**Hand-over note: DC supply for a rack server**

The customer builds 1U rack servers for exchanges that run on a -48 V DC battery plant. He needs a 1600 W, -48 V DC hot-plug power supply. Two run in parallel, so a technician can change one, its feed switched off, while the server works. Volume: 50,000 a year. Sizes in mm.

**Electrical**
- Feed -40 to -72 V. Output 1600 W at 11.8 to 12.5 V, plus 12 V standby at 1.5 A. Efficiency at least 94% at full load.
- 1500 V DC test between feed and output.
- Two M5 ring lugs, up to 12 wide and 2.6 thick, on 10 to 16 mm² cable from the front; a third M5 lug for earth. Live terminals guarded against stray tools.

**The bay, already fixed**
- Slot 68.6 wide, 41 high. The seated card edge ends 196 behind the mouth; the socket's body takes the last 10.
- Socket: 22 contacts a side, 2.54 pitch, board 1.6 thick, underside 5 above the floor, centred 32 from the unit's left side.
- Floor key 6 wide, 3 high, centred 20 from the unit's left side, starting 176 behind the mouth. It must stop an upside-down unit.
- Right wall: a catch window 6 to 18 behind the mouth, 34 to 40 above the floor. Engagement at least 1, with the unit pushed hard left.

**Use**
- Bay release without tools, by thumb, at 5 to 20 N. The unit survives a 150 N hand pull.
- At most 0.8 kg. Nothing but cables more than 35 ahead of the mouth.
- Continuous duty, indoors. The unit moves its own air, from the server side (up to 35 °C) out at the front, at most 20 K warmer.

**Cost:** 95 USD ex works.

We load, solder and test boards ourselves. Regular suppliers do casting, machining, moulding, sheet metal, extrusion, plating, die cutting, windings and catalogue parts.

# The design

**Forty-three amps in, 131 out, and a 41 mm slot**

I start with the currents. At about 93% efficiency, 1600 W out needs 1720 W in, which at a 40 V feed is 43 A. The output at 12.2 V is 131 A. I expect to lose about 120 W at the low feed, including the fan. A 20 K rise then needs 120 / (1.2 × 1005 × 20) = 5.0 l/s. I aim for 7.7 l/s, which gives 13 K.

That air has to come through a slot 41 high. A standard 40 mm fan inside a closed 0.8 steel case makes 41.6, so it does not fit. A 38 mm fan would, but at equal speed flow goes with diameter cubed, so it gives 0.86 of the air and 0.90 of the pressure. I keep the 40 mm fan, 28 long and rated 28 W, and cut the case away around it. The fan itself stands up to 40.4, while the sheet top lies at 38.8. A 12° ramp on the cover leads the slot's mouth over the fan's rear edge.

The fan takes the left 42 mm of the front. Terminals, earth, lamp and release share the remaining 26. Two 12 wide lugs side by side would use 24 of that and leave 2 for a barrier and both outer walls. So I stack the poles, 15 apart, with their screws facing right. The cables then run straight in from the front. The price is that those screws are reached only with the unit drawn out.

Behind the front lie two boards end to end, their undersides 5 above the slot's floor. A single board would need the copper for 131 A over its whole length, including the half that carries 43 A. Splitting it also puts feed and output on separate boards. They are only 0.6 apart, so copper must stay well back from the facing edges.

**Two shells that slide**

An extruded aluminium tube would need machining for the fan, the terminals and every screw. At 50,000 a year, 95 USD points to progressive dies and pre-galvanised strip with no later finish. One stamping makes floor, left wall and front panel, including the fan guard. A second makes top and right wall. A grille closes the rear, and a small ear plate carries the handle's right side. All four are 0.8 steel, with 0.8 inside bend radii.

The slot leaves 0.3 a side and nothing below, so the case screws are countersunk flush. The M2.5 threads sit in drawn collars, 1.6 long in all, because 0.8 sheet alone holds under two turns. The cover hooks two tongues into the left wall and is screwed to the floor, the grille and the front flange. A notch in the floor's rear edge passes the bay's key. An upside-down unit butts on it.

**Pulling and letting go**

The handle spans the fan between two ears. Its reach is 29.5 ahead of the panel, inside the 35 allowed, and leaves 22.8 between grip and fan mounts for two fingers. The grip is 5.5 × 4.7 in PA6-GF30, cored from above. With 150 N in the middle and 36.9 between arm centres, the moment is 150 × 36.9 / 4 = 1384 N·mm. At the cored section that is about 60 MPa, and the material bears around 100 when conditioned. Each ear takes 75 N. The handle folds up or down until its arms lie on the rubber heads, and curved washers hold it by friction.

For the latch I weigh a sliding bolt with a coil spring against a single leaf. The bolt needs a guide, a spring and a link to the thumb. The leaf is spring, catch and arm in one stamping, riveted inside the right wall. Its blade is 6 × 1, and the thumb acts 53 ahead of the root. I estimate 12 to 16 N to bring it to its stop on the panel's edge. At 16 N the root sees 16 × 53 / 1 = 850 MPa, so the leaf is 420 stainless, formed soft and then hardened. The moulded red tab shows where to press.

**Heavy current at the front**

Each terminal bar is tinned copper, 1.5 thick. Its run is 7.5 wide, so 43 / 11.25 = 3.8 A/mm². Beside the screw hole 10 mm² remains, or 4.3 A/mm². The bars sit on a block of PBT-GF30 V0 that holds captive M5 nuts, a barrier between the poles and a wall toward the earth screw. Two braces pass a driver's push or a tug on the cable into the case. A clear polycarbonate cover snaps over the barrier.

**Where the heat goes**

A full bridge of four 150 V MOSFETs drives a 4:1:1 transformer, followed by eight 40 V rectifier MOSFETs. At a 72 V feed the bridge makes 4 × 11 = 44 W and the rectifiers 8 × 3 = 24 W. The bridge therefore gets a sink 17 wide, and the rectifiers two of 11. All are extruded, with fins along the air. In aluminium the three weigh about 85 g. Copper would add about 0.2 kg and take the unit from 0.70 to 0.90, over the limit. The bridge's tabs are bare and at different voltages, so a thin silicone pad and bushes insulate them. Two 1200 µF capacitors lie in the open lane beside this sink and turn air into its fins. The tallest part under the cover's liner, the transformer, clears it by 0.55.

Fan, MOSFETs, windings, capacitors, screws, nuts and standoffs are bought. The smaller plastics are moulded, and liners, labels and pad are die cut.

**Building it**

Ear plate, standoffs, earth nut and liner go into the base first. Then come the fan on its rubber mounts and the lamp in its grommet. Transistors are screwed to their sinks, and the boards are loaded with sinks, terminals and windings. The input board goes in ahead of the output board. Both are screwed down, and the transformer's leads and the plugs are connected. The grille follows, then the cover with its latch already riveted in. Handle, earth screw, terminal hardware, clear cover and label come last, before test and burn-in.

**Against the brief**

- Slot: met. With its fan, the case is 68 × 40.4 in 68.6 × 41.
- Socket, key and depth: met. The board is 1.6 thick with 22 positions, the panel sits 0.2 inside the mouth, and the case stops 0.8 short of the socket. The notch is 7 wide for the 6 wide key. Upside down, the rear can lift by 41 − 38.8 = 2.2, so the 3 high key still catches 0.8.
- Catch: met. It stands 2 proud, so 1.4 engages with the unit hard left.
- Projection: met, at 29.5.
- Mass: 0.70 kg by estimate, to be weighed.
- Efficiency: missed. 120 W at a 40 V feed is 93%, and up to 147 W at 72 V is under 92%. 94% allows 1600 / 0.94 − 1600 = 102 W, so 18 W must go at 40 V and 45 W at 72 V. Bridge, transformer and fan speed have to be worked out anew for that, probably with dearer transistors.
- Feed range, output, standby, running in parallel and the 1500 V test: to be tested.
- Air rise: 13 K at a 40 V feed and 16 K at 72 V if the flow is as estimated, to be tested.
- Continuous duty: not shown. The life of fan and capacitors has to be worked out with 35 °C air at the inlet, the capacitors' with their ripple current.
- Thumb force and 150 N pull: to be tested. Only the grip and the leaf's root are worked out above; ears, pivot screws, catch and rivets have yet to be, and the grip's strength in exhaust air of up to 51 °C.
- Lugs: met. Bar and clear cover are 8.1 apart, and a 2.6 lug, its washer and the screw head take 2.6 + 1.2 + 3.3 = 7.1. That leaves 1.0 for tolerances. A plain and a split washer would leave none, so each head has a single conical spring washer, 10 wide to clear the cover's clips by 0.5. The clips end 0.7 above a 2.6 lug. A 12 wide one clears the barrier by 0.6. At the earth, 6 − 0.6 − 2.6 = 2.8 of the screw is left for panel and nut, which fills the nut's thread.
- Guarding: missed. The clear cover guards the side, but the mouth where the lugs enter stays open, so the feed must be off for a swap. Against tools in service, the clear cover must get a front wall that closes round the cables, and the lugs' barrels need insulating sleeves; cut-outs to suit 10 to 16 mm², and the sleeves' room beside the slot's wall and the latch's arm, are to be worked out.
- Cost: not costed. Suppliers' prices and our own work must be added up against the 95 USD before release. The two-shell case, the precoated strip and the one-piece latch serve it.

Some other weak spots stay open. The capacitors carry full load for only about 1 ms: ½ × 2.4 mF × (48² − 30²) = 1.7 J. I must ask the customer whether that is enough. A half-raised handle shortens the tab's stroke to 4.1; if the catch doesn't come free within that, the tab must be made narrower. The hotter bridge transistors may reach 130 to 141 °C at a 72 V feed, which the first unit must confirm; the reworked bridge has to be checked against its transistors' rated temperature.

The model that follows doesn't yet have what I ask for under efficiency and guarding. I hold back its release until both are in.

design.py (build123d, millimetres) builds the pieces and their assembly, and ends with product, the parts list, where each made piece names the folder of its shop programs. Its other words: bodies: what moves as one, the first standing still; joins: how the copies of a body hold; joints: a tree, each at 0 in the pose drawn; holds_by: the pair that keeps a setting, or hand, or load; lifted: off the floor for this move; flexible: thin and springy; stops: copies that meet at the end of a range; cables: drawn only; order: each copy with the way it comes from, and how far; show: about six seconds of the product at work; set: formed after fitting; part_of: the larger machine; limbs: a latch, tab or flap that bends as part of its piece; yearly: how many are made in a year; spec: the ratings, loads, sizes and flows of such a product; tools: tool points with their payload. Part 1 of 2:

FILE: design.py
"""1600 W, -48 V DC hot-plug server power supply. x across, y from the front panel to the card edge, z up."""
from math import cos, radians, sin, tan

from build123d import *


# Case: 68 x 40.4 over the fan. It slides into the maker's own server bay, 68.6 x 41
W, L, H = 68, 185, 38.8
T = 0.8  # sheet, and its inside bend radius
B = 2 * T  # outside bend radius
GAP = 0.25
NOTCH_X, NOTCH_Y = 42.2, 31.5  # the fan stands through floor and cover
PANEL_X = 56.8  # the terminal opening begins here
FLANGE_X, FLANGE_SCREW = (52.5, 60.4), (56.4, 5.5)  # under the cover's front edge
PANEL_TONGUE_Z, PANEL_TONGUE_H = [H / 2 + 14 * k for k in (-1, 0, 1)], 4  # they bear in the left wall
WINDOW_Y, WINDOW_Z = 35.3, 31.5  # terminal window in the right wall
LUG_Y, LUG_L, LUG_TOP, TONGUE_L = (131, 153), 14, 39.8, 10  # the cover's tongues hook into the left wall
TAB_Y, TAB_L, TAB_SCREW_X = (102.5, 168.5), 8.4, 63.2  # the cover's tabs on the floor
GRILLE_SCREW_Y, GRILLE_SCREW_Z = 180.6, (14.6, 30.7)
CASE_THREAD, CASE_HOLE, COLLAR_H, SINK_DEPTH = 2.5, 2.7, 0.8, 0.6
RECESS_AT, RECESS_SIZE, RECESS_H = (31.6, 116), (53.4, 124), 0.3
LABEL_Y, LABEL_SIZE, LABEL_T, HUB_LABEL_D = 120.5, (52, 110), 0.1, 20.6
TIE_X, TIE_Z, TIE_L, TIE_W, TIE_H = 49.4, (3.4, 6.6), 8.6, 1.8, 2.3
KEY_X, KEY_L = (16.5, 23.5), 10  # the floor's notch takes the bay's key, 3 high, on which a unit that is upside down butts
RAMP_Y, RAMP_W, RAMP_ANGLE = 39.2, 20, 12  # leads the bay's mouth over the fan's rear edge
VENT, VENT_PITCH, VENT_COUNT, VENT_Z = 4.6, 5.5, (11, 5), 22.8
LINER_T = 0.25

# Fan: standard 40 mm face, holes on a 32 mm square
FAN_X, FAN_Z, FAN_S, FAN_L, FAN_PITCH, FAN_HOLE = 21.7, 20.4, 40, 28, 32, 3.5
FAN_BORE, FAN_HUB, FAN_FLANGE, FAN_VANE = 37.6, 25, 7, 7
MOUNT_D, MOUNT_HEAD, MOUNT_SPACER = 8, 1.2, 1
MOUNT_PULL, MOUNT_TAIL = 45, 22  # the tail as moulded, and as trimmed after fitting
FAN_Y = T + MOUNT_SPACER
GUARD_D, GUARD_FLATS, GUARD_HUB, SPOKE_W = 39.6, 36.4, 22, 1.4
MOUNTS = [(FAN_X + i * FAN_PITCH / 2, FAN_Z + j * FAN_PITCH / 2) for i in (-1, 1) for j in (-1, 1)]

# Handle
HANDLE_W, HANDLE_REACH, HANDLE_H, ARM, GRIP = 2 * FAN_X, 29.5, 4.7, 6.5, 5.5
PIVOT, PIVOT_Z, FOOT_L = 5, H / 2, 12
FOLD = (-94.4, 94)  # down or up, until the arms lie on the fan mounts
EAR_L, EAR_H, DIMPLE_D, PIVOT_HOLE, PIVOT_PILOT = 9, 9.2, 5.4, 3.7, 2.1
EAR_Z = (PIVOT_Z - EAR_H / 2, PIVOT_Z + EAR_H / 2)
PLATE_END, PLATE_TONGUE, PLATE_SCREW_AT = 13, (4, 10), (47.7, 8)  # the right ear's plate behind the panel
WAVE_FREE, WAVE_FITTED, PIVOT_THREAD, PIVOT_L = 0.8, 0.6, 2.5, 7.5  # the curved washers' friction keeps the handle where it is put
WAVE_D, WAVE_POCKET = 7, 0.3  # each lies in a pocket of the handle
SHOULDER = 2 * T + WAVE_FITTED

# Latch: its catch engages the bay's wall
LEAF_T, LEAF_R, LEAF_X, LEAF_Z = 1, 1.5, W - T, (31.1, 37.1)
LEAF_ROOT, LEAF_END, LEAF_NOSE = 36, 52, -10.5
JOG, JOG_ANGLE = 4.8, 65
CATCH_Y, CATCH_Z, CATCH_OUT = (6.5, 14.5), 35, 2
CATCH_WINDOW = (64.6, CATCH_Z - 0.5)  # its edges in the top and in the wall
LATCH_SWING, LEAF_FREE = 5.7, 1  # degrees: until the catch is inside the wall; preload against the wall
STOP_X = LEAF_X - LEAF_T - LEAF_ROOT * tan(radians(LATCH_SWING))
RIVET_Y, RIVET_Z, RIVET_D, RIVET_HOLE = (40.7, 47.9), 31.5, 2, 2.1
THUMB_AT, THUMB_W, THUMB_L = (52, -11, 29.4), 9, 12.5
PRONG_W, PRONG_L = 5, 10

# Front fittings and terminals: M5 screws for ring lugs of 10 to 16 mm2, up to 12 wide and 2.6 thick
LED_AT, LED_BACK, LED_D, HOLDER_D, HOLDER_FLANGE = (46.6, 33.4), 3.8, 3, 4.8, 6
EARTH_AT, EARTH_HOLE, STAR_T = (50.5, 22.5), 6.4, 0.6
BAR_X, BAR_T, BAR_R, BAR_W, BAR_FRONT = 57.2, 1.5, 1.2, 12, 4.5
POLE_Y, POLE_Z = 12.5, (9.3, 24.3)  # -48 V below, return above
FIX_Y, FIX_Z = 28, (10.3, 23.3)
LEG_Y, LEG_W, RUN_W = (42, 55.8), 9, 7.5
BARRIER_Z, BARRIER_T, BLOCK_END, BLOCK_TOP = sum(POLE_Z) / 2, 1.8, 33.5, 30.6
NUT_H, BLOCK_DEPTH, FIX_DEPTH, FOOT_T = 4.7, 6, 8.5, 3
STAY_T, STAY_Y = 3, (9 + GAP, 17.5)  # the block's stay bears on the top flange when a driver pushes or a cable pulls
SHROUD_X, SHROUD_Y, SHROUD_T, BUFFER_Z = (53.2, 55.5), 3.1, 1, (8.5, 15)  # a wall between the bars and the earth screw; its buffer leads a cable's pull into the panel
CLEAR_T, CLIP_Y, CLIP_W, CLIP_T = 1.2, (10, 27), 3.5, 1.1
BARB_X, BARB, BARB_L = 63.6, 0.4, 1.6  # the clips end above the lugs

# Boards and power parts
BOARD_Z, BOARD_T, BOARD_X = 5, 1.6, (2, 66)
BOARD_TOP = BOARD_Z + BOARD_T
INPUT_Y, OUTPUT_Y = (35.5, 110), (110.6, 183.5)
EDGE_X, EDGE_Y, FINGER_PITCH, FINGERS = 32, 225.3 - HANDLE_REACH, 2.54, 22  # card edge: the maker's own, 1.6 thick
EDGE_W = FINGERS * FINGER_PITCH + 1
BLOCK_POST = (48.2, 21.5)
INPUT_POSTS = [(7, 39.5), (7, 106.1), (56.5, 106.1)]
OUTPUT_POSTS = [(x, y) for x in (7, 61) for y in (114.4, 178)]
POSTS = [BLOCK_POST, *INPUT_POSTS, *OUTPUT_POSTS]
POST_D, SCREW_HOLE, CLINCH = 4.2, 3.2, 0.09  # clinched nuts and posts sink a knurled collar into the sheet; drawn as a tight shank
SINK_L, SINK_W, BRIDGE_W, SINK_H, SINK_WEB, FIN_T, FIN_PITCH, FINS = 44, 11, 17, 29.9, 4.5, 1.2, 4, 6
SINK_SCREWS = [(-7.5, -16.5), (-7.5, 16.5)]
FET_PITCH, FET_HOLE_Z, FET_TAB, FET_LEAD, FET_WASHER = 11, 19.3, 2.6, 2.8, 0.5
PAD_T, PAD_Z, BARE_TAB, BARE_HOLE = 0.2, (5, 24), 1.3, 3.7  # the bridge's TO-220 have bare tabs: a pad and bushes insulate them from the sink
FET_Y = [(k - 1.5) * FET_PITCH for k in range(4)]
BRIDGE_SINK = Location((19.5, 65.5, BOARD_TOP))
SENSOR_AT, SENSOR_SIZE = BRIDGE_SINK * Pos(2.6, SINK_L / 2 - 5, SINK_H - FIN_PITCH), (3.6, 9, 1.8)  # on the second fin
RECTIFIER_SINKS = [Location((13.5, 139.5, BOARD_TOP)), Location((W - 13.5, 139.5, BOARD_TOP), (0, 0, 180))]
SINKS = [BRIDGE_SINK, *RECTIFIER_SINKS]
TRANSFORMER_AT, TRANSFORMER_TABS, TRANSFORMER_TAB = (34, 140), [(-12, 0), (12, 0), (0, 8)], (1.6, 18)
CHOKE_AT, CHOKE_PINS, CHOKE_WIRE = (33.5, 47.5), [(5, -7), (-5, -7), (5, 7), (-5, 7)], 3.4
BULK_D, BULK_L, BULK_X, BULK_Y, BULK_Z = 18, 40, (37.6, 56.2), 63, 27.5  # the cans lie across the open lane, and turn the air into the bridge's fins
BULK_LEADS = [(side * 7.5 / 2, -1.2) for side in (1, -1)]
CRADLE_Y, CRADLE_L, CRADLE_T, CRADLE_LEGS = 84, 8, 1.4, (35.4, 63.8)
PRIMARY_AT, PRIMARY_H, PRIMARY_PINS = [(11, 94), (23.5, 94)], 7, [(i * 2.5, j * 2.5) for i in (-1, 1) for j in (-1, 1)]  # screw terminals for the transformer's litz leads
RING_T, RING_L, BARREL_D, LITZ_D = 1, 14, 6, 4.5
CURRENT_AT, CURRENT_Z, CURRENT_PINS = (26, 120.3), PRIMARY_H + BARREL_D / 2, [(-4, 0), (4, 0)]  # one litz lead runs through the current transformer
FAN_PLUG, LED_PLUG, SENSOR_PLUG, LINK_ENDS = (36.2, 120.8), (39.2, 114.4), (31.9, 114.4), [(42.4, 107.6), (46.5, 114.7)]  # pin 1 of each
XH, PH = 2.5, 2  # pitches of the JST XH, and of the PH and PHD plugs

UP = (Align.CENTER, Align.CENTER, Align.MIN)
DOWN = (Align.CENTER, Align.CENTER, Align.MAX)
X, Y, Z = Vector(1, 0, 0), Vector(0, 1, 0), Vector(0, 0, 1)


def front(y):
    """Sketch plane in x and z that looks forward."""
    return Plane.XZ.offset(-y)


def seat(at, way):
    """A place whose z points along way."""
    return Plane(at, z_dir=way).location


def outline(*corners):
    """A polygon; a corner given as (x, y, r) is rounded."""
    with BuildSketch() as shape:
        Polygon(*[c[:2] for c in corners], align=None)
        for x, y, r in (c for c in corners if len(c) == 3):
            fillet(shape.vertices().sort_by_distance((x, y, 0))[0], r)
    return shape.sketch


def patch(x0, x1, y0, y1, r=0):
    return outline(*[(x, y, r) if r else (x, y) for x, y in ((x0, y0), (x1, y0), (x1, y1), (x0, y1))])


def elbow(centre, a, b, run, t=T, r=T):
    """A quarter bend about centre from direction a to direction b, swept along run."""
    with BuildPart() as bend:
        with BuildSketch(Plane(centre, x_dir=a, z_dir=a.cross(b))):
            Circle(r + t)
            Circle(r, mode=Mode.SUBTRACT)
            Rectangle(r + t, r + t, align=Align.MIN, mode=Mode.INTERSECT)
        extrude(amount=run.length, dir=run.normalized())
    return bend.part


def turned(*profile):
    """A solid of revolution about z from (radius, z) corners."""
    with BuildPart() as solid:
        with BuildSketch(Plane.XZ):
            add(outline(*profile))
        revolve(axis=Axis.Z)
    return solid.part


def countersink(hole):
    return turned((0, 0), (hole / 2 + SINK_DEPTH, 0), (hole / 2, -SINK_DEPTH), (hole / 2, -T), (0, -T))


def dimpled(sheet, pivot):
    """The seat of a pivot screw, pressed into an ear."""
    dimple = turned((0, 0), (DIMPLE_D / 2 + T, 0), (DIMPLE_D / 2, -T), (0, -T))
    with BuildPart() as part:
        add(sheet)
        add(pivot * Pos(0, 0, -T) * dimple)
        add(pivot * dimple, mode=Mode.SUBTRACT)
        with Locations(pivot):
            Cylinder(PIVOT_HOLE / 2, 4 * T, mode=Mode.SUBTRACT)
    return part.part


def tapped_collars(sheet, places):
    """Collars drawn out of the face at each place, and tapped."""
    with BuildPart() as part:
        add(sheet)
        with Locations(*places):
            Cylinder((CASE_THREAD + T) / 2, COLLAR_H, align=UP)
            Cylinder(CASE_THREAD / 2, 2 * T, mode=Mode.SUBTRACT)
    return part.part


TOP_SCREW = seat((*FLANGE_SCREW, H), Z)
FLOOR_SCREWS = [seat((TAB_SCREW_X, y, 0), -Z) for y in TAB_Y]
PLATE_SCREW = seat((*PLATE_SCREW_AT, 0), -Z)
LEFT_SCREWS = [seat((0, GRILLE_SCREW_Y, z), -X) for z in GRILLE_SCREW_Z]
RIGHT_SCREWS = [seat((W, GRILLE_SCREW_Y, z), X) for z in GRILLE_SCREW_Z]
RIVETS = [seat((W, y, RIVET_Z), X) for y in RIVET_Y]
PIVOTS = [seat((0, -PIVOT, PIVOT_Z), -X), seat((HANDLE_W, -PIVOT, PIVOT_Z), X)]
UNDER = Location((0, 0, -2 * T), (180, 0, 0))  # from a case screw's head to the root of its collar


def guard_windows():
    with BuildSketch() as spoke:
        with BuildLine():
            ThreePointArc((9, 4.2), (11.6, 10), (12.2, 17))
            offset(amount=SPOKE_W / 2)
        make_face()
    with BuildSketch() as windows:
        Circle(GUARD_D / 2)
        Rectangle(GUARD_FLATS, GUARD_FLATS, mode=Mode.INTERSECT)
        Circle(GUARD_HUB / 2, mode=Mode.SUBTRACT)
        with PolarLocations(0, 4):
            add(spoke.sketch, mode=Mode.SUBTRACT)
        fillet(windows.vertices(), 0.8)
    return windows.sketch


def make_base():
    """Floor, left wall and front panel in one stamping."""
    (ear0, ear1), stay = EAR_Z, BAR_X - STAY_T - GAP
    fan_edge, fan0, fan1 = NOTCH_X - T, FAN_Z - FAN_S / 2, FAN_Z + FAN_S / 2
    (f0, f1), (k0, k1) = FLANGE_X, KEY_X
    with BuildPart() as base:
        with BuildSketch():  # floor
            add(outline((B, NOTCH_Y), (NOTCH_X, NOTCH_Y, 1), (NOTCH_X, B), (PANEL_X, B), (PANEL_X, B + T), (PANEL_X + T, B + T), (PANEL_X + T, 0, 0.5),
                        (W, 0, 0.5), (W, 27.5, 0.4), (W - T - GAP, 27.5, 0.4), (W - T - GAP, L, 0.5),
                        (k1, L, 2), (k1, L - KEY_L, 1), (k0, L - KEY_L, 1), (k0, L, 0.4), (B, L)))
            with Locations(*POSTS):
                Circle(POST_D / 2, mode=Mode.SUBTRACT)
        extrude(amount=T)
        add(elbow((B, NOTCH_Y, B), -X, -Z, Y * (L - NOTCH_Y)))
        with BuildSketch(Plane.YZ):  # left wall, which runs on as the handle's left ear
            add(outline((0, B, 0.5), (L, B), (L, H - T, 0.5), (0, H - T, 0.5), (0, ear1, 0.5), (-EAR_L, ear1, 2), (-EAR_L, ear0, 2), (0, ear0, 0.5)))
            for y in LUG_Y:
                add(patch(y - LUG_L / 2, y + LUG_L / 2, H - 3, LUG_TOP, 1))
                add(patch(y - TONGUE_L / 2 - GAP, y + TONGUE_L / 2 + GAP, H - T, H + GAP), mode=Mode.SUBTRACT)
            with Locations(*[(T / 2, z) for z in PANEL_TONGUE_Z]):
                Rectangle(T + 2 * GAP, PANEL_TONGUE_H + 2 * GAP, mode=Mode.SUBTRACT)
        extrude(amount=T)
        add(elbow((NOTCH_X, B, B), -Y, -Z, X * (PANEL_X - NOTCH_X)))
        with BuildSketch(front(T)):  # front panel
            add(outline((T + GAP, fan0, 1), (fan_edge, fan0, 0.5), (fan_edge, B + T), (NOTCH_X, B + T), (NOTCH_X, B), (PANEL_X, B),
                        (PANEL_X, 13.9, 0.4), (PANEL_X + 0.9, 13.9, 0.4), (PANEL_X + 0.9, 18.7, 0.4), (PANEL_X, 18.7, 0.4),
                        (PANEL_X, 30.2, 0.5), (59.4, 32.8, 0.5), (STOP_X, 32.8, 0.5), (STOP_X, H - T - B, 0.5), (f0, H - T - B), (f0, H - T - B - 0.4),
                        (f0 - 1.2, H - T - B - 0.4, 0.5), (f0 - 1.2, H, 0.5), (fan_edge, H, 0.4), (fan_edge, fan1, 1), (T + GAP, fan1, 1)))
            with Locations(*[(T, z) for z in PANEL_TONGUE_Z]):
                Rectangle(B, PANEL_TONGUE_H)
            with Locations((FAN_X, FAN_Z)):
                add(guard_windows(), mode=Mode.SUBTRACT)
            add(patch(HANDLE_W - B - GAP, HANDLE_W + GAP, ear0 - GAP, ear1 + GAP), mode=Mode.SUBTRACT)  # the right ear and its dimple pass here
            for places, d in ((MOUNTS, FAN_HOLE), ([LED_AT], HOLDER_D), ([EARTH_AT], EARTH_HOLE)):
                with Locations(*places):
                    Circle(d / 2, mode=Mode.SUBTRACT)
            with Locations(*[(TIE_X, z) for z in TIE_Z]):
                Rectangle(TIE_L, TIE_W, mode=Mode.SUBTRACT)
        extrude(amount=T)
        with BuildSketch(*[Plane((TIE_X, 0, z)) for z in TIE_Z]):  # lanced inward; the tie goes round the strip between them
            ramp = [(-TIE_L / 2, 0), (TIE_H - TIE_L / 2, TIE_H), (TIE_L / 2 - TIE_H * tan(radians(22.5)), TIE_H)]
            add(outline(*ramp, *[(x, y + T) for x, y in ramp[::-1]]))
        extrude(amount=TIE_W / 2, both=True)
        add(elbow((f0, B, H - T - B), -Y, Z, X * (f1 - f0)))
        with BuildSketch(Plane.XY.offset(H - 2 * T)):  # top flange
            add(outline((f0, B), (f1, B), (f1, 9, 1), (stay, 9, 0.4), (stay, 15.5, 1), (f0 - 3, 15.5, 1), (f0 - 3, 6.5, 1), (f0, 3.5, 1)))
        extrude(amount=T)
        with Locations(*FLOOR_SCREWS, PLATE_SCREW, *LEFT_SCREWS):
            add(countersink(CASE_HOLE), mode=Mode.SUBTRACT)
    return tapped_collars(dimpled(base.part, PIVOTS[0]), [TOP_SCREW * UNDER])


def make_ear_plate():
    """The handle's right ear. Its plate leads the pull into floor and cover"""
    (ear0, ear1), (t0, t1), top, toe = EAR_Z, PLATE_TONGUE, H - T - GAP, PLATE_SCREW_AT[0] + 3.5
    with BuildPart() as plate:
        with BuildSketch(Plane.YZ.offset(HANDLE_W - T)):
            add(outline((2, T + B), (PLATE_END, T + B), (PLATE_END, top, 1), (t1, top), (t1, H, 0.4), (t0, H, 0.4), (t0, top), (T, top, 0.5),
                        (T, ear1), (-EAR_L, ear1, 2), (-EAR_L, ear0, 2), (T, ear0), (T, 5.2, 1), (2, 4, 1)))
        extrude(amount=T)
        add(elbow((HANDLE_W + T, 2, T + B), -X, -Z, Y * (PLATE_END - 2)))
        with BuildSketch(Plane.XY.offset(T)):  # foot
            add(outline((HANDLE_W + T, 2), (toe, 2, 1), (toe, PLATE_END, 1), (HANDLE_W + T, PLATE_END)))
        extrude(amount=T)
    return tapped_collars(dimpled(plate.part, PIVOTS[1]), [PLATE_SCREW * UNDER])


def make_cover():
    """Top and right wall in one stamping."""
    c0, c1 = CATCH_Y[0] - 1, CATCH_Y[1] + 0.7
    slope = Vector(-cos(radians(RAMP_ANGLE)), sin(radians(RAMP_ANGLE)))
    crest = Vector(RAMP_Y, H) + slope * (FAN_Z + FAN_S / 2 - H) / slope.Y
    with BuildPart() as cover:
        with BuildSketch(Plane.XY.offset(H - T)):  # top
            add(outline((0, NOTCH_Y, 0.5), (NOTCH_X, NOTCH_Y, 1), (NOTCH_X, T + GAP, 0.5), (FLANGE_X[0] - 1, T + GAP, 0.4), (FLANGE_X[0] - 1, 0, 0.4),
                        (W - B, 0), (W - B, L), (0, L, 0.5)))
            add(patch(NOTCH_X - 1, HANDLE_W + GAP, PLATE_TONGUE[0] - GAP, PLATE_TONGUE[1] + GAP), mode=Mode.SUBTRACT)
            for y in LUG_Y:
                add(patch(0, T + GAP, y - LUG_L / 2 - GAP, y + LUG_L / 2 + GAP), mode=Mode.SUBTRACT)
                add(patch(0, B, y - TONGUE_L / 2, y + TONGUE_L / 2))
            add(patch(FAN_X - RAMP_W / 2 - 1, FAN_X + RAMP_W / 2 + 1, NOTCH_Y - 1, RAMP_Y + 1, 0.4), mode=Mode.SUBTRACT)
        extrude(amount=T)
        with BuildSketch(Plane.YZ.offset(FAN_X)):  # ramp
            add(outline((RAMP_Y + 1, H), (RAMP_Y, H, T), (crest.X, crest.Y), (crest.X - T * slope.Y, crest.Y + T * slope.X),
                        (RAMP_Y - T * tan(radians(RAMP_ANGLE / 2)), H - T, B), (RAMP_Y + 1, H - T)))
        extrude(amount=RAMP_W / 2, both=True)
        add(elbow((W - B, 0, H - B), X, Z, Y * L))
        with BuildSketch(Plane.YZ.offset(W - T)):  # right wall
            add(outline((0, H - B), (0, WINDOW_Z, 0.5), (WINDOW_Y, WINDOW_Z, 0.5), (WINDOW_Y, 1.2, 0.5), (41.5, 1.2, 0.4), (41.5, GAP, 0.4), (L, GAP, 0.5), (L, H - B)))
            for y in TAB_Y:
                add(patch(y - TAB_L / 2 - 1, y + TAB_L / 2 + 1, 0, T + B + 0.4), mode=Mode.SUBTRACT)
                add(patch(y - TAB_L / 2, y + TAB_L / 2, T + B, 2 * B))
        extrude(amount=T)
        for y in TAB_Y:
            add(elbow((W - B, y - TAB_L / 2, T + B), X, -Z, Y * TAB_L))
            with BuildSketch(Plane.XY.offset(T)):
                add(outline((W - B, y - TAB_L / 2), (W - B, y + TAB_L / 2), (TAB_SCREW_X - 3.3, y + TAB_L / 2, 1), (TAB_SCREW_X - 3.3, y - TAB_L / 2, 1)))
            extrude(amount=T)
        with BuildSketch(Plane.XY.offset(CATCH_WINDOW[1])):  # the catch's window, through the corner
            add(patch(CATCH_WINDOW[0], W, c0, c1))
        extrude(amount=H - CATCH_WINDOW[1], mode=Mode.SUBTRACT)
        for z, mode in ((H - T, Mode.ADD), (H, Mode.SUBTRACT)):  # label recess
            with BuildSketch(Plane((*RECESS_AT, z))):
                RectangleRounded(RECESS_SIZE[0] + 2 * RECESS_H, RECESS_SIZE[1] + 2 * RECESS_H, 1 + RECESS_H)
            with BuildSketch(Plane((*RECESS_AT, z - RECESS_H))):
                RectangleRounded(*RECESS_SIZE, 1)
            loft(mode=mode)
        with Locations(TOP_SCREW, *RIGHT_SCREWS):
            add(countersink(CASE_HOLE), mode=Mode.SUBTRACT)
        with Locations(*RIVETS):
            add(countersink(RIVET_HOLE), mode=Mode.SUBTRACT)
    return tapped_collars(cover.part, [place * UNDER for place in FLOOR_SCREWS])

def make_grille():
    z0, z1 = GRILLE_SCREW_Z[0] - 4, GRILLE_SCREW_Z[1] + 4
    with BuildPart() as grille:
        with BuildSketch(front(L)):
            add(patch(T + B, W - T - B, BOARD_TOP + 1, H - T, 0.5))
            with Locations((W / 2, VENT_Z)), GridLocations(VENT_PITCH, VENT_PITCH, *VENT_COUNT):
                RectangleRounded(VENT, VENT, 1, mode=Mode.SUBTRACT)
        extrude(amount=T)
        for x, way, face in ((T + B, -X, T), (W - T - B, X, W - 2 * T)):
            add(elbow((x, L - B, z0), way, Y, Z * (z1 - z0)))
            with BuildSketch(Plane.YZ.offset(face)):
                add(outline((L - B, z0), (L - B, z1), (GRILLE_SCREW_Y - 3.6, z1, 1), (GRILLE_SCREW_Y - 3.6, z0, 1)))
            extrude(amount=T)
    return tapped_collars(grille.part, [place * UNDER for place in LEFT_SCREWS + RIGHT_SCREWS])

def make_latch_leaf():
    t, r, (z0, z1), (c0, c1) = LEAF_T, LEAF_R, LEAF_Z, CATCH_Y
    lean, nose_x = t * tan(radians(JOG_ANGLE / 2)), LEAF_X - JOG
    y0 = -0.2 - (r + t) * tan(radians(JOG_ANGLE / 2))
    y1 = y0 - JOG / tan(radians(JOG_ANGLE))
    p0, p1, tip = THUMB_AT[0] - PRONG_W / 2, THUMB_AT[0] + PRONG_W / 2, THUMB_AT[1] - PRONG_L
    with BuildPart() as leaf:
        with BuildSketch(Plane.YZ.offset(LEAF_X - t)):  # spring blade, widened at the rivets; free, it stands LEAF_FREE further out
            add(outline((0, z0), (LEAF_ROOT, z0, 1), (LEAF_ROOT, RIVET_Z - 4, 1), (LEAF_END, RIVET_Z - 4, 1), (LEAF_END, z1, 1),
                        (c1 + 2.5, z1, 0.5), (c1 + 1.5, CATCH_Z, 0.5), (c0 - 1.5, CATCH_Z, 0.5), (c0 - 2.5, z1, 0.5), (0, z1)))
            with Locations(*[(y, RIVET_Z) for y in RIVET_Y]):
                Circle(RIVET_HOLE / 2, mode=Mode.SUBTRACT)
        extrude(amount=t)
        add(elbow((LEAF_X + r, c0, CATCH_Z), -X, Z, Y * (c1 - c0), t, r))
        with BuildSketch(Plane.XY.offset(CATCH_Z + r)):  # catch
            add(patch(LEAF_X + r, W + CATCH_OUT, c0, c1))
        extrude(amount=t)
        with BuildSketch(Plane.XY.offset(CATCH_Z)):  # its lead-in ramp
            add(outline((W - 0.3, c1), (W + CATCH_OUT - 0.3, c0 + 4), (W + CATCH_OUT, c0), (W + CATCH_OUT, c1)))
        extrude(amount=r + t, mode=Mode.SUBTRACT)
        with BuildSketch(Plane.XY.offset(z0)):  # jog in front of the panel
            add(outline((LEAF_X, 0), (LEAF_X, y0, r + t), (nose_x, y1, r), (nose_x, LEAF_NOSE),
                        (nose_x - t, LEAF_NOSE), (nose_x - t, y1 + lean, r + t), (LEAF_X - t, y0 + lean, r), (LEAF_X - t, 0)))
        extrude(amount=z1 - z0)
        add(elbow((nose_x - t - r, LEAF_NOSE, z0), X, -Z, Y * 4, t, r))
        with BuildSketch(Plane.XY.offset(z0 - r - t)):  # arm and prong for the thumb tab
            add(outline((nose_x - t - r, LEAF_NOSE), (nose_x - t - r, LEAF_NOSE + 4), (p0, LEAF_NOSE + 4, 3), (p0, tip, 1), (p1, tip, 1), (p1, LEAF_NOSE, 0.5)))
            with Locations((THUMB_AT[0], tip + PRONG_L / 2)):  # the tab is moulded through this hole
                Circle(1, mode=Mode.SUBTRACT)
        extrude(amount=t)
    return leaf.part


def make_latch_tab():
    x = THUMB_W / 2
    with BuildPart() as tab:
        with BuildSketch():
            add(outline((-x, 0, 1), (-x, -THUMB_L, 1), (x, -THUMB_L), (x, 0)))
        extrude(amount=2, both=True)
        with BuildSketch():  # thumb pad
            add(patch(x - 1.5, x, -THUMB_L, 0))
        extrude(amount=3, both=True)
        fillet(tab.edges().filter_by(Axis.Y).filter_by(lambda e: e.center().X < x - 1 and abs(e.center().Z) > 2.5), 0.7)
        with BuildSketch(Plane.XY.offset(2)):  # arrow
            add(outline((1 - x, -THUMB_L / 2, 0.3), (1, -THUMB_L / 2 - 4.5, 0.3), (1, -THUMB_L / 2 + 4.5, 0.3)))
        extrude(amount=0.9)
        with BuildSketch(Plane.YZ.offset(x)):  # grip studs
            with Locations((-THUMB_L / 2, 0)), GridLocations(1.9, 2, 6, 3):
                Circle(0.55)
        extrude(amount=0.3)
        add(Location(THUMB_AT).inverse() * make_latch_leaf(), mode=Mode.SUBTRACT)
    return tab.part


def handle_pockets():
    x, nose, foot = HANDLE_W / 2, PIVOT - HANDLE_REACH, PIVOT - FOOT_L
    with BuildPart() as pockets:
        with BuildSketch(Plane.XY.offset(HANDLE_H / 2)):
            add(patch(x - ARM + 1.5, x - 1.5, nose + GRIP + 1.5, foot - 1.2, 0.5))
            add(outline((x - 10, nose + 1.5, 0.5), (x - 3.2, nose + 1.5, 0.5), (x - 1.5, nose + 3.2, 0.5), (x - 1.5, nose + GRIP, 0.5), (x - 5, nose + GRIP, 0.5),
                        (x - 6.5, nose + GRIP - 1.5, 0.5), (x - 10, nose + GRIP - 1.5, 0.5)))
            add(patch(0.7, x - 11.4, nose + 1.9, nose + GRIP - 1.9, 0.5))
        extrude(amount=-2.9)
        with BuildSketch(Plane.XY.offset(PIVOT)):
            add(patch(x - 4.3, x - 3.1, foot + 1.3, -2.6, 0.5))
        extrude(amount=-2.9)
        mirror(about=Plane.YZ)
    return pockets.part


def pivot_core(side):
    """The washer's pocket, and the pilot for the thread-forming pivot screw."""
    r, rim = PIVOT_PILOT / 2, WAVE_D / 2 + 0.1
    return seat((side * HANDLE_W / 2, 0, 0), side * X) * turned((0, -PIVOT_L - 0.2), (r, -PIVOT_L - 0.2), (r, -SHOULDER), (rim, -SHOULDER), (rim + 0.5, 20), (0, 20))


def make_handle():
    """About its pivot, pointing to -y."""
    x, nose, foot, h, r = HANDLE_W / 2, PIVOT - HANDLE_REACH, PIVOT - FOOT_L, HANDLE_H / 2, EAR_H / 2
    with BuildPart() as handle:
        with BuildSketch():
            add(outline((0, nose), (x - 2.5, nose, 0.5), (x, nose + 2.5, 0.5), (x, PIVOT), (x - ARM, PIVOT),
                        (x - ARM, nose + GRIP + 1.5, 0.5), (x - ARM - 1.5, nose + GRIP, 0.5), (0, nose + GRIP)))
        extrude(amount=h, both=True)
        for way in (1, -1):  # the foot rises to the panel
            with BuildSketch(Plane.XY.offset(way * h)):
                add(patch(x - ARM, x, foot, PIVOT))
            with BuildSketch(Plane.XY.offset(way * PIVOT)):
                add(patch(x - 4.2, x - GAP, foot + 0.2, PIVOT))
            loft()
        with BuildSketch(Plane.YZ):  # round about the pivot, and tapered, so that it clears the panel as it folds
            add(patch(foot, PIVOT, -PIVOT, PIVOT))
            Circle(r, mode=Mode.SUBTRACT)
            add(outline((0, -r), (0, r), (foot, r - 0.4), (foot, 0.4 - r)), mode=Mode.SUBTRACT)
        extrude(amount=x, mode=Mode.SUBTRACT)
        with BuildSketch(Plane.YZ.offset(x - PIVOT_L)):  # boss for the screw's full length
            Circle(PIVOT_THREAD + 0.1)
        extrude(amount=2)
        with BuildSketch():  # room for the ear and its dimple
            add(patch(x - SHOULDER + WAVE_POCKET, x + 1, -PIVOT - 0.7, PIVOT + 1))
        extrude(amount=PIVOT + 1, both=True, taper=-0.5, mode=Mode.SUBTRACT)
        add(pivot_core(1), mode=Mode.SUBTRACT)
        mirror(about=Plane.YZ)
        add(handle_pockets(), mode=Mode.SUBTRACT)
    return handle.part


def make_fan_mount(tail=MOUNT_TAIL):
    """As moulded, the tail stands 13 out of the fan's rear before the barb meets the panel: pliers pull it home there, and it is trimmed."""
    neck, grip = FAN_HOLE / 2, FAN_Y + FAN_FLANGE
    return turned((0, -MOUNT_HEAD), (MOUNT_D / 2, -MOUNT_HEAD, 0.4), (MOUNT_D / 2, 0), (neck, 0), (neck, T), (2.5, T), (2.5, FAN_Y), (neck, FAN_Y),
                  (neck, grip), (2.4, grip), (2.4, grip + 0.5), (1.2, grip + 3.5), (1.2, grip + tail), (0, grip + tail))


def make_led_holder():
    """A grommet: its barb snaps behind the panel, and its lip behind the lamp's flange."""
    r, bore, rim = HOLDER_D / 2, LED_D / 2, HOLDER_FLANGE / 2
    return turned((bore, -1), (rim, -1, 0.4), (rim, 0), (r, 0), (r, T), (r + 0.5, T), (r + 0.5, T + 0.4), (r + 0.3, LED_BACK), (r - 0.1, LED_BACK + 0.8),
                  (bore + 0.3, LED_BACK + 0.8), (bore, LED_BACK), (bore + 0.4, LED_BACK), (bore + 0.4, LED_BACK - 1), (bore, LED_BACK - 1))


def lip_rooms():
    with BuildPart() as rooms:
        with BuildSketch(Plane.YZ.offset(SHROUD_X[0] + SHROUD_T)):
            for z0, z1 in ((0, BARRIER_Z - BARRIER_T / 2), (BARRIER_Z + BARRIER_T / 2, H)):
                add(patch(BAR_FRONT - 0.2, BAR_FRONT + BAR_T + BAR_R, z0, z1))
        extrude(amount=BAR_X - SHROUD_X[0] - SHROUD_T)
    return rooms.part


def make_terminal_block():
    back, y0 = BAR_X - FIX_DEPTH, BAR_FRONT + BAR_T + BAR_R
    z0, z1 = BARRIER_Z - BARRIER_T / 2, BARRIER_Z + BARRIER_T / 2
    nuts, fixings = [(POLE_Y, z) for z in POLE_Z], [(FIX_Y, z) for z in FIX_Z]
    (s0, s1), low = SHROUD_X, BOARD_TOP + GAP
    with BuildPart() as block:
        with BuildSketch(Plane.YZ.offset(BAR_X)):
            add(patch(y0, BLOCK_END, T + LINER_T, BLOCK_TOP, 0.5))
            add(patch(BAR_FRONT, WINDOW_Y - 0.3, z0, z1))
        extrude(amount=-2)
        with BuildSketch(Plane.YZ.offset(BAR_X - 2)):  # bosses behind the plate
            with Locations(*nuts):
                RegularPolygon(POLE_Y - y0, 6, major_radius=False, rotation=30)
        extrude(amount=2 - BLOCK_DEPTH, taper=1)
        with BuildSketch(Plane.YZ.offset(BAR_X - 2)), Locations(*fixings):
            Circle(3)
        extrude(amount=2 - FIX_DEPTH, taper=1)
        with BuildSketch(Plane.YZ.offset(BAR_X)):  # stay
            add(patch(*STAY_Y, POLE_Z[1], H - T - GAP))
        extrude(amount=-STAY_T)
        with BuildSketch(Plane.YZ.offset(s1)):  # shroud round the bars' lips, and its buffer
            add(outline((y0 + SHROUD_T, low), (y0 + SHROUD_T, BLOCK_TOP - 1), (SHROUD_Y, BLOCK_TOP - 1), (SHROUD_Y, BUFFER_Z[1]),
                        (T + GAP, BUFFER_Z[1]), (T + GAP, BUFFER_Z[0]), (SHROUD_Y, BUFFER_Z[0]), (SHROUD_Y, low)))
        extrude(amount=s0 - s1, taper=0.5)
        add(lip_rooms(), mode=Mode.SUBTRACT)
        with BuildSketch(Plane.YZ.offset(BAR_X)):  # barrier between the poles
            add(patch(BAR_FRONT, WINDOW_Y - 0.3, z0, z1))
        extrude(amount=W - CLEAR_T - BAR_X, taper=0.5)
        with BuildSketch(Plane.YZ.offset(BAR_X + BAR_T + 0.2)):  # rear wall; the bars pass behind it
            add(patch(BLOCK_END, WINDOW_Y - 0.2, T + CLEAR_T + GAP, BLOCK_TOP))
        extrude(amount=W - CLEAR_T - BAR_X - BAR_T - 0.2, taper=0.5)
        with BuildSketch(Plane.YZ.offset(BAR_X - 2)):  # foot on the board
            add(patch(BLOCK_POST[1] - 3.4, FIX_Y - 2, BOARD_TOP - 0.07, BOARD_TOP + FOOT_T + 0.07))
        extrude(amount=BLOCK_POST[0] - BAR_X - 1.5, taper=0.5)
        with BuildSketch(Plane((*BLOCK_POST, BOARD_Z))):
            SlotCenterPoint((-4, 0), (0, 0), SCREW_HOLE)
        extrude(amount=2 * FOOT_T + 1, mode=Mode.SUBTRACT)
        with BuildSketch(Plane.YZ.offset(BAR_X)):  # pockets for the captive M5 nuts
            with Locations(*nuts):
                RegularPolygon(4.1, 6, major_radius=False, rotation=30)
        extrude(amount=-NUT_H, taper=0.5, mode=Mode.SUBTRACT)
        with BuildSketch(Plane.YZ.offset(back)):
            with Locations(*nuts):
                Circle(2.75)
            with Locations(*fixings):
                Circle(1.2)
        extrude(amount=FIX_DEPTH, mode=Mode.SUBTRACT)
        with Locations(*[(BARB_X - BARB_L / 2, y, z1) for y in CLIP_Y]):  # notches for the cover's barbs
            Box(BARB_L, CLIP_W + 0.6, 2 * (BARB + 0.2), mode=Mode.SUBTRACT)
    return block.part


def terminal_bar(z, fix, leg, lip):
    """The pad for a lug, run back to a leg that is soldered in the board."""
    y0, low, top = BAR_FRONT + BAR_T + BAR_R, z - BAR_W / 2, z + BAR_W / 2
    with BuildPart() as bar:
        with BuildSketch(Plane.YZ.offset(BAR_X)):
            add(outline((y0, lip[0]), (y0 + 0.8, lip[0]), (y0 + 0.8, low), (BLOCK_END, low, 1), (BLOCK_END, top - RUN_W, 1),
                        (leg - LEG_W / 2, top - RUN_W, 1), (leg - LEG_W / 2, BOARD_Z - 1, 0.8), (leg + LEG_W / 2, BOARD_Z - 1, 0.8), (leg + LEG_W / 2, top, 3),
                        (y0 + 0.8, top), (y0 + 0.8, lip[1]), (y0, lip[1])))
            with Locations((POLE_Y, z)):
                Circle(2.65, mode=Mode.SUBTRACT)
            with Locations((FIX_Y, fix)):
                Circle(SCREW_HOLE / 2, mode=Mode.SUBTRACT)
        extrude(amount=BAR_T)
        add(elbow((BAR_X - BAR_R, y0, lip[0]), X, -Y, Z * (lip[1] - lip[0]), BAR_T, BAR_R))
        with BuildSketch(front(BAR_FRONT + BAR_T)):  # lip that leads the lug in
            add(outline((BAR_X - BAR_R, lip[0]), (BAR_X - BAR_R, lip[1]), (BAR_X - 2.8, lip[1], 0.8), (BAR_X - 2.8, lip[0], 0.8)))
        extrude(amount=BAR_T)
    return bar.part


def make_supply_bar():
    return terminal_bar(POLE_Z[0], FIX_Z[0], LEG_Y[0], (BOARD_TOP + 0.4, POLE_Z[0] + BAR_W / 2))


def make_return_bar():
    return terminal_bar(POLE_Z[1], FIX_Z[1], LEG_Y[1], (POLE_Z[1] - BAR_W / 2, POLE_Z[1] + 2.3))


def clip_windows(x):
    with BuildPart() as windows:
        with BuildSketch(Plane.YZ.offset(x)), Locations(*[(y, BARRIER_Z) for y in CLIP_Y]):
            Rectangle(CLIP_W + GAP, BARRIER_T)
        extrude(amount=W - x, taper=-0.6)
    return windows.part


def make_terminal_cover():
    inside, end, floor, tip = W - CLEAR_T, WINDOW_Y - 0.3, T + CLEAR_T, BARB_X - BARB_L
    z0, z1 = BARRIER_Z - BARRIER_T / 2, BARRIER_Z + BARRIER_T / 2
    with BuildPart() as cover:
        with BuildSketch(Plane.YZ.offset(inside)):
            add(outline((0.5, T), (end, T), (end, BLOCK_TOP), (0.5, BLOCK_TOP), (BAR_FRONT, BLOCK_TOP - 4, 1), (BAR_FRONT, floor + 2, 1), (2.5, floor), (0.5, floor)))
        extrude(amount=CLEAR_T)
        with BuildSketch(Plane.YZ.offset(inside)):  # floor, under the lower lug
            add(patch(0.5, end, T, floor))
        extrude(amount=BAR_X + BAR_T + 0.2 - inside, taper=0.5)
        with BuildSketch(Plane.YZ.offset(inside)), Locations(*[(y, BARRIER_Z) for y in CLIP_Y]):  # clips on the barrier
            Rectangle(CLIP_W, BARRIER_T + 2 * CLIP_T)
        extrude(amount=tip - inside, taper=0.6)
        with BuildSketch(*[front(y) for y in CLIP_Y]):  # their mouth, and a barb that is ramped both ways
            add(outline((BARB_X, z0), (BARB_X, z1), (BARB_X - BARB, z1 - BARB), (BARB_X - BARB - 0.3, z1 - BARB), (tip, z1 + 0.1), (tip, z0 - 0.2), (tip + 1, z0)))
        extrude(amount=CLIP_W / 2, both=True, mode=Mode.SUBTRACT)
        add(clip_windows(BARB_X), mode=Mode.SUBTRACT)
    return cover.part


def make_floor_liner():
    with BuildPart() as liner:
        with BuildSketch():
            add(outline((B + GAP, NOTCH_Y + 1, 1), (BAR_X - 5.5, NOTCH_Y + 1, 1), (BAR_X - 5.5, 3, 1), (BAR_X + BAR_T, 3, 1), (BAR_X + BAR_T, WINDOW_Y, 1),
                        (W - 1.2, WINDOW_Y, 1), (W - 1.2, L - 0.5, 1), (B + GAP, L - 0.5, 1)))
            add(patch(KEY_X[0] - 0.4, KEY_X[1] + 0.4, L - KEY_L - 0.4, L + 2, 1), mode=Mode.SUBTRACT)
            for x, y in INPUT_POSTS + OUTPUT_POSTS:  # slots open to the nearer edge
                SlotCenterPoint((x + (10 if x > W / 2 else -10), y), (x, y), POST_D + 0.6, mode=Mode.SUBTRACT)
            for y in TAB_Y:
                add(patch(TAB_SCREW_X - 3.7, W + 2, y - TAB_L / 2 - 0.4, y + TAB_L / 2 + 0.4, 1), mode=Mode.SUBTRACT)
        extrude(amount=LINER_T)
    return liner.part


def film(size, t):
    with BuildPart() as sheet:
        with BuildSketch():
            RectangleRounded(*size, 1)
        extrude(amount=t)
    return sheet.part


def make_cover_liner():
    return film(RECESS_SIZE, LINER_T)


def make_rating_label():
    return film(LABEL_SIZE, LABEL_T)


def make_hub_label():
    with BuildPart() as label:
        Cylinder(HUB_LABEL_D / 2, LABEL_T, align=UP)
    return label.part


def on_sink(sink, x, y):
    return tuple((sink * Pos(x, y)).position)[:2]


def bare_board(corners, screws, sinks, holes, slots):
    with BuildPart() as board:
        with BuildSketch():
            add(outline(*corners))
            with Locations(*screws, *[on_sink(s, *p) for s in sinks for p in SINK_SCREWS]):
                Circle(SCREW_HOLE / 2, mode=Mode.SUBTRACT)
            with Locations(*[on_sink(s, FET_LEAD, y + k * 2.54) for s in sinks for y in FET_Y for k in (-1, 0, 1)]):
                Circle(0.6, mode=Mode.SUBTRACT)
            for at, d in holes:
                with Locations(at):
                    Circle(d / 2, mode=Mode.SUBTRACT)
            for at, (w, length) in slots:
                with Locations(at):
                    SlotOverall(length, w, rotation=90, mode=Mode.SUBTRACT)
        extrude(amount=BOARD_T)
    return board.part


CHOKE_HOLES = [((CHOKE_AT[0] + x, CHOKE_AT[1] + y), CHOKE_WIRE + 0.3) for x, y in CHOKE_PINS]
BULK_HOLES = [[((x + dx, BULK_Y + dy), 1) for dx, dy in BULK_LEADS] for x in BULK_X]
PRIMARY_HOLES = [[((x + dx, y + dy), 1.7) for dx, dy in PRIMARY_PINS] for x, y in PRIMARY_AT]
CURRENT_HOLES = [((CURRENT_AT[0] + x, CURRENT_AT[1] + y), 1) for x, y in CURRENT_PINS]
LEG_SLOTS = [((BAR_X + BAR_T / 2, y), (BAR_T + 0.3, LEG_W + 1.2)) for y in LEG_Y]
TAB_SLOTS = [((TRANSFORMER_AT[0] + x, TRANSFORMER_AT[1] + y), (TRANSFORMER_TAB[0] + 0.3, TRANSFORMER_TAB[1] + 1.4)) for x, y in TRANSFORMER_TABS]


def make_input_board():
    """Primary side: fuse, polarity and hot-swap switches, bulk capacitors, filter, bridge, resonant capacitors, standby converter."""
    (x0, x1), (y0, y1), left, nose = BOARD_X, INPUT_Y, HANDLE_W + 0.5, TIE_H + T + GAP
    neck, plate, step = BAR_X - BLOCK_DEPTH - 0.3, BAR_X - 2.3, BLOCK_POST[1] - 3.3  # round the terminal block
    corners = [(x0, y0, 1), (left, y0, 1), (left, nose, 1), (BAR_X + 1, nose, 0.5), (BAR_X + 1, 6.4, 0.5), (neck, 6.4, 1), (neck, step, 1), (plate, step, 1), (plate, y0, 1),
               (x1, y0, 1), (x1, y1, 1), (x0, y1, 1)]
    return bare_board(corners, [BLOCK_POST, *INPUT_POSTS], [BRIDGE_SINK], sum(BULK_HOLES + PRIMARY_HOLES, CHOKE_HOLES), LEG_SLOTS)


def make_output_board():
    """Secondary side: transformer, rectifiers, filter, ORing switches, controller, card edge."""
    (x0, x1), (y0, y1), e0, e1 = BOARD_X, OUTPUT_Y, EDGE_X - EDGE_W / 2, EDGE_X + EDGE_W / 2
    corners = [(x0, y0, 1), (x1, y0, 1), (x1, y1, 1), (e1, y1, 1), (e1, EDGE_Y, 0.5), (e0, EDGE_Y, 0.5), (e0, y1, 0.7), (x0, y1, 0.7)]
    return bare_board(corners, OUTPUT_POSTS, RECTIFIER_SINKS, CURRENT_HOLES, TAB_SLOTS)

def sink_section(width):
    """The transistors lie on x = 0; the two top fins reach over them. The web stands clear of the board's vias."""
    with BuildSketch() as section:
        add(patch(-SINK_WEB, 0, 0, SINK_H))
        add(patch(-width, 0, 0, SINK_WEB))
        add(patch(-SINK_WEB, 0, 0, 1), mode=Mode.SUBTRACT)
        for k in range(FINS):
            z = SINK_H - k * FIN_PITCH
            add(patch(-width, 5 if k < 2 else 0, z - FIN_T, z))
        fillet(section.vertices(), 0.4)
    return section.sketch


def make_heat_sink(width=SINK_W):
    with BuildPart() as sink:
        with BuildSketch(Plane.XZ):
            add(sink_section(width))
        extrude(amount=SINK_L / 2, both=True)
        with Locations(*[seat((0, y, FET_HOLE_Z), X) for y in FET_Y], *[seat((*p, 0), -Z) for p in SINK_SCREWS]):
            Cylinder(1.5, SINK_WEB + 0.5, align=DOWN, mode=Mode.SUBTRACT)  # M3
    return sink.part


def make_bridge_heat_sink():
    return make_heat_sink(BRIDGE_W)


def make_bridge_pad():
    """Heat-conducting silicone on glass cloth, 3 W/mK. x runs along the sink, y up its face."""
    with BuildPart() as pad:
        with BuildSketch():
            add(patch(-SINK_L / 2 - 1, SINK_L / 2 + 1, *PAD_Z, 1))
            with Locations(*[(y, FET_HOLE_Z) for y in FET_Y]):
                Circle(SCREW_HOLE / 2, mode=Mode.SUBTRACT)
        extrude(amount=PAD_T)
    return pad.part

def make_capacitor_cradle():
    """Two troughs on legs that straddle the standby converter."""
    cans = [(x, BULK_Z) for x in BULK_X]
    with BuildPart() as cradle:
        with BuildSketch(Plane.XZ):
            with Locations(*cans):
                Circle(BULK_D / 2 + CRADLE_T)
            for x in CRADLE_LEGS:
                add(patch(x - CRADLE_T / 2, x + CRADLE_T / 2, BOARD_TOP, BULK_Z))
            with Locations(*cans):
                Circle(BULK_D / 2, mode=Mode.SUBTRACT)
            add(patch(0, W, BULK_Z - 2.5, H), mode=Mode.SUBTRACT)
        extrude(amount=CRADLE_L / 2, both=True, taper=0.5)
    return cradle.part


# Bought parts

def make_fan_frame():
    with BuildPart() as frame:
        with BuildSketch():
            RectangleRounded(FAN_S, FAN_S, 3.5)
            Circle(FAN_BORE / 2, mode=Mode.SUBTRACT)
            with GridLocations(FAN_PITCH, FAN_PITCH, 2, 2):
                Circle(FAN_HOLE / 2, mode=Mode.SUBTRACT)
        extrude(amount=FAN_L)
        with BuildSketch(Plane.XY.offset(FAN_FLANGE)):
            with GridLocations(FAN_PITCH, FAN_PITCH, 2, 2):
                Circle(2.6)
        extrude(amount=FAN_L, mode=Mode.SUBTRACT)
        for z, depth in ((FAN_FLANGE + 1, 9), (19, 7)):  # pockets between duct and screw ribs
            with BuildSketch(Plane.XY.offset(z)):
                with GridLocations(24, FAN_S - 6, 2, 2):
                    Rectangle(7, 6)
                Circle(FAN_BORE / 2 + 1, mode=Mode.SUBTRACT)
            extrude(amount=depth, mode=Mode.SUBTRACT)
        with BuildSketch():  # motor base on eight guide vanes
            Circle(FAN_HUB / 2)
            with PolarLocations(0, 8):
                add(outline((10.3, 5.3), (19.2, -0.4), (19.2, 0.5), (10.5, 6.1)))
        extrude(amount=FAN_VANE)
    return frame.part


def make_fan_rotor():
    z0, z1 = FAN_VANE + 0.4, FAN_L - 1
    with BuildPart() as blade:
        for r, lean in ((FAN_HUB / 2 - 3, 58), (FAN_BORE / 2, 42)):
            with BuildSketch(Plane((r, 0, (z0 + z1) / 2), (0, cos(radians(lean)), sin(radians(lean))), X)):
                Rectangle(15 / sin(radians(lean)), 1)
        loft()
        Cylinder(FAN_BORE / 2 - 0.5, FAN_L, align=UP, mode=Mode.INTERSECT)
    with BuildPart() as rotor:
        add(turned((0, z0), (FAN_HUB / 2 - 0.5, z0), (FAN_HUB / 2 - 0.5, z1, 2), (0, z1)))
        with PolarLocations(0, 5):
            add(blade.part)
    return rotor.part


def make_led():
    with BuildPart() as led:
        add(turned((0, 0), (1.9, 0), (1.9, 1), (1.5, 1), (1.5, 5.16, 1.45), (0, 5.16)))
        with GridLocations(2.54, 0, 2, 1):
            Box(0.5, 0.5, 4, align=DOWN)
    return led.part


def make_mosfet(back=0, tab=FET_TAB, hole=SCREW_HOLE):
    """TO-220, insulated, or with a bare tab on a pad: the sink's face on x = 0, the board's top at z = 0."""
    with BuildPart() as fet:
        with BuildSketch(Plane.XZ):
            top = FET_HOLE_Z + 3.2
            add(outline((back, top - 15.9), (4.7, top - 15.9), (4.7, top - 6.7), (back + tab, top - 6.7), (back + tab, top), (back, top)))
        extrude(amount=5.1, both=True)
        with Locations(seat((0, 0, FET_HOLE_Z), X)):
            Cylinder(hole / 2, 10, mode=Mode.SUBTRACT)
        with Locations((FET_LEAD, 0, -BOARD_T - 1)), GridLocations(0, 2.54, 1, 3):
            Box(0.5, 0.9, 10, align=UP)
    return fet.part


def make_mosfet_bush():
    bore, r, tab = 3.1 / 2, (BARE_HOLE - 0.1) / 2, PAD_T + BARE_TAB
    return turned((bore, PAD_T), (r, PAD_T), (r, tab), (3, tab), (3, FET_TAB), (bore, FET_TAB))


def make_transformer():
    """PQ32/30 cores, litz primary on flying leads, copper-strip secondary. Its three tabs are bent round the core; drawn straight"""
    with BuildPart() as transformer:
        with BuildSketch(Plane.YZ):
            add(patch(-16, 16, 0, 30.3))
            add(patch(-13.8, 13.8, 4.5, 25.8), mode=Mode.SUBTRACT)
        extrude(amount=11, both=True)
        with Locations((0, 0, 4.5)):
            Cylinder(13.3, 21.3, align=UP)
        with Locations(*[(x, y, -BOARD_T - 1) for x, y in TRANSFORMER_TABS]):
            Box(*TRANSFORMER_TAB, 10, align=UP)
    return transformer.part


def make_filter_choke():
    with BuildPart() as choke:
        Box(14, 20, 2, align=UP)
        with Locations(seat((0, 0, 14), X)):
            add(turned((5, -6.5, 2), (12.5, -6.5, 3), (12.5, 6.5, 3), (5, 6.5, 2)))
        with Locations(*[(x, y, -BOARD_T - 1) for x, y in CHOKE_PINS]):
            Cylinder(CHOKE_WIRE / 2, 10, align=UP)
    return choke.part


def make_bulk_capacitor():
    """Lying along y, its sleeved leads bent down to the board; z = 0 is its axis."""
    with BuildPart() as can:
        add(seat((0, 0, 0), Y) * turned((0, 0), (BULK_D / 2, 0, 1), (BULK_D / 2, BULK_L, 1), (0, BULK_L)))
        for x, y in BULK_LEADS:
            with Locations(seat((x, y - 0.4, 0), Y)):
                Cylinder(0.45, 3, align=UP)
            with Locations((x, y, 0)):
                Cylinder(0.4, BULK_Z - BOARD_Z + 1, align=DOWN)
    return can.part


def make_current_transformer():
    with BuildPart() as coil:
        Box(11, 5, 5, align=UP)
        add(seat((0, -3, CURRENT_Z), Y) * ring(LITZ_D + 1, 14, 6))
        with Locations(*[(x, y, -BOARD_T - 1) for x, y in CURRENT_PINS]):
            Cylinder(0.4, 4, align=UP)
    return coil.part


def make_sink_sensor():
    with BuildPart() as sensor:
        Box(*SENSOR_SIZE, align=UP)
    return sensor.part


def make_primary_terminal():
    with BuildPart() as terminal:
        Box(7, 7, PRIMARY_H, align=UP)
        with Locations((0, 0, 1)):
            Cylinder(2, PRIMARY_H, align=UP, mode=Mode.SUBTRACT)  # M4
        with Locations(*PRIMARY_PINS):
            Cylinder(0.7, BOARD_T + 1, align=DOWN)
    return terminal.part


def make_primary_lug():
    with BuildPart() as lug:
        with BuildSketch():
            Circle(4.5)
            add(patch(-2, 2, 0, RING_L / 2 + 1))
            Circle(2.15, mode=Mode.SUBTRACT)
        extrude(amount=RING_T)
        add(seat((0, RING_L / 2, BARREL_D / 2), Y) * ring(LITZ_D, BARREL_D, RING_L / 2))
    return lug.part


def cross_screw(d, length, *head):
    """A shank under the given head profile, with a cross recess."""
    top = head[0][1]
    with BuildPart() as screw:
        add(turned((0, top), *head, (d / 2, 0.12 * d - length), (0.38 * d, -length), (0, -length)))
        with BuildSketch(Plane.XZ, Plane.YZ):
            add(outline((-0.48 * d, top), (-0.15 * d, top - 0.5 * d), (0.15 * d, top - 0.5 * d), (0.48 * d, top)))
        extrude(amount=0.1 * d, both=True, mode=Mode.SUBTRACT)
    return screw.part


def pan_screw(d, length, head, height):
    return cross_screw(d, length, (0.28 * head, height), (head / 2, 0.7 * height, 0.5 * height), (head / 2, 0), (d / 2, 0))


def make_case_screw():
    r = CASE_HOLE / 2 + SINK_DEPTH
    return cross_screw(CASE_THREAD, 3, (r, 0), (CASE_THREAD / 2, CASE_THREAD / 2 - r))


def make_pivot_screw():
    r = PIVOT_HOLE / 2 - 0.1
    return cross_screw(PIVOT_THREAD, PIVOT_L, (3, 0), (3, -0.3), (DIMPLE_D / 2, -T), (r, -T), (r, -SHOULDER), (PIVOT_THREAD / 2, -SHOULDER))


def make_bar_screw():
    return pan_screw(2.9, 9.5, 5.5, 2.4)


def make_rivet():
    r, grip, head = RIVET_D / 2, T + LEAF_T, RIVET_HOLE / 2 + SINK_DEPTH
    return turned((0, 0), (head, 0), (r, r - head), (r, -grip), (1.5, -grip), (1.5, -grip - 0.55, 0.3), (0, -grip - 0.55))


def ring(bore, d, h):
    return turned((bore / 2, 0), (d / 2, 0), (d / 2, h), (bore / 2, h))


def make_curved_washer():
    t, r = WAVE_FREE / 2, WAVE_D / 2 + 0.1
    with BuildPart() as washer:
        with BuildSketch(Plane.XZ):
            with BuildLine():
                for z in (0, t):
                    ThreePointArc((-r, z), (0, z + t), (r, z))
                for x in (-r, r):
                    Line((x, 0), (x, t))
            make_face()
        extrude(amount=4, both=True)
        add(ring(PIVOT_HOLE, WAVE_D, WAVE_FREE), mode=Mode.INTERSECT)
    return washer.part


def make_toothed_washer():
    with BuildPart() as washer:
        add(ring(5.3, 10.4, STAR_T))
        with PolarLocations(5.2, 12):
            Box(2.6, 0.9, 2, mode=Mode.SUBTRACT)
    return washer.part


def make_earth_nut():
    r = (EARTH_HOLE + CLINCH) / 2
    return turned((2.5, -0.75), (r, -0.75), (r, 0), (4.35, 0), (4.35, 2), (2.5, 2))


def make_standoff():
    r = (POST_D + CLINCH) / 2
    return turned((1.5, 0), (r, 0), (r, T), (POST_D / 2, T), (POST_D / 2, BOARD_Z), (1.5, BOARD_Z))
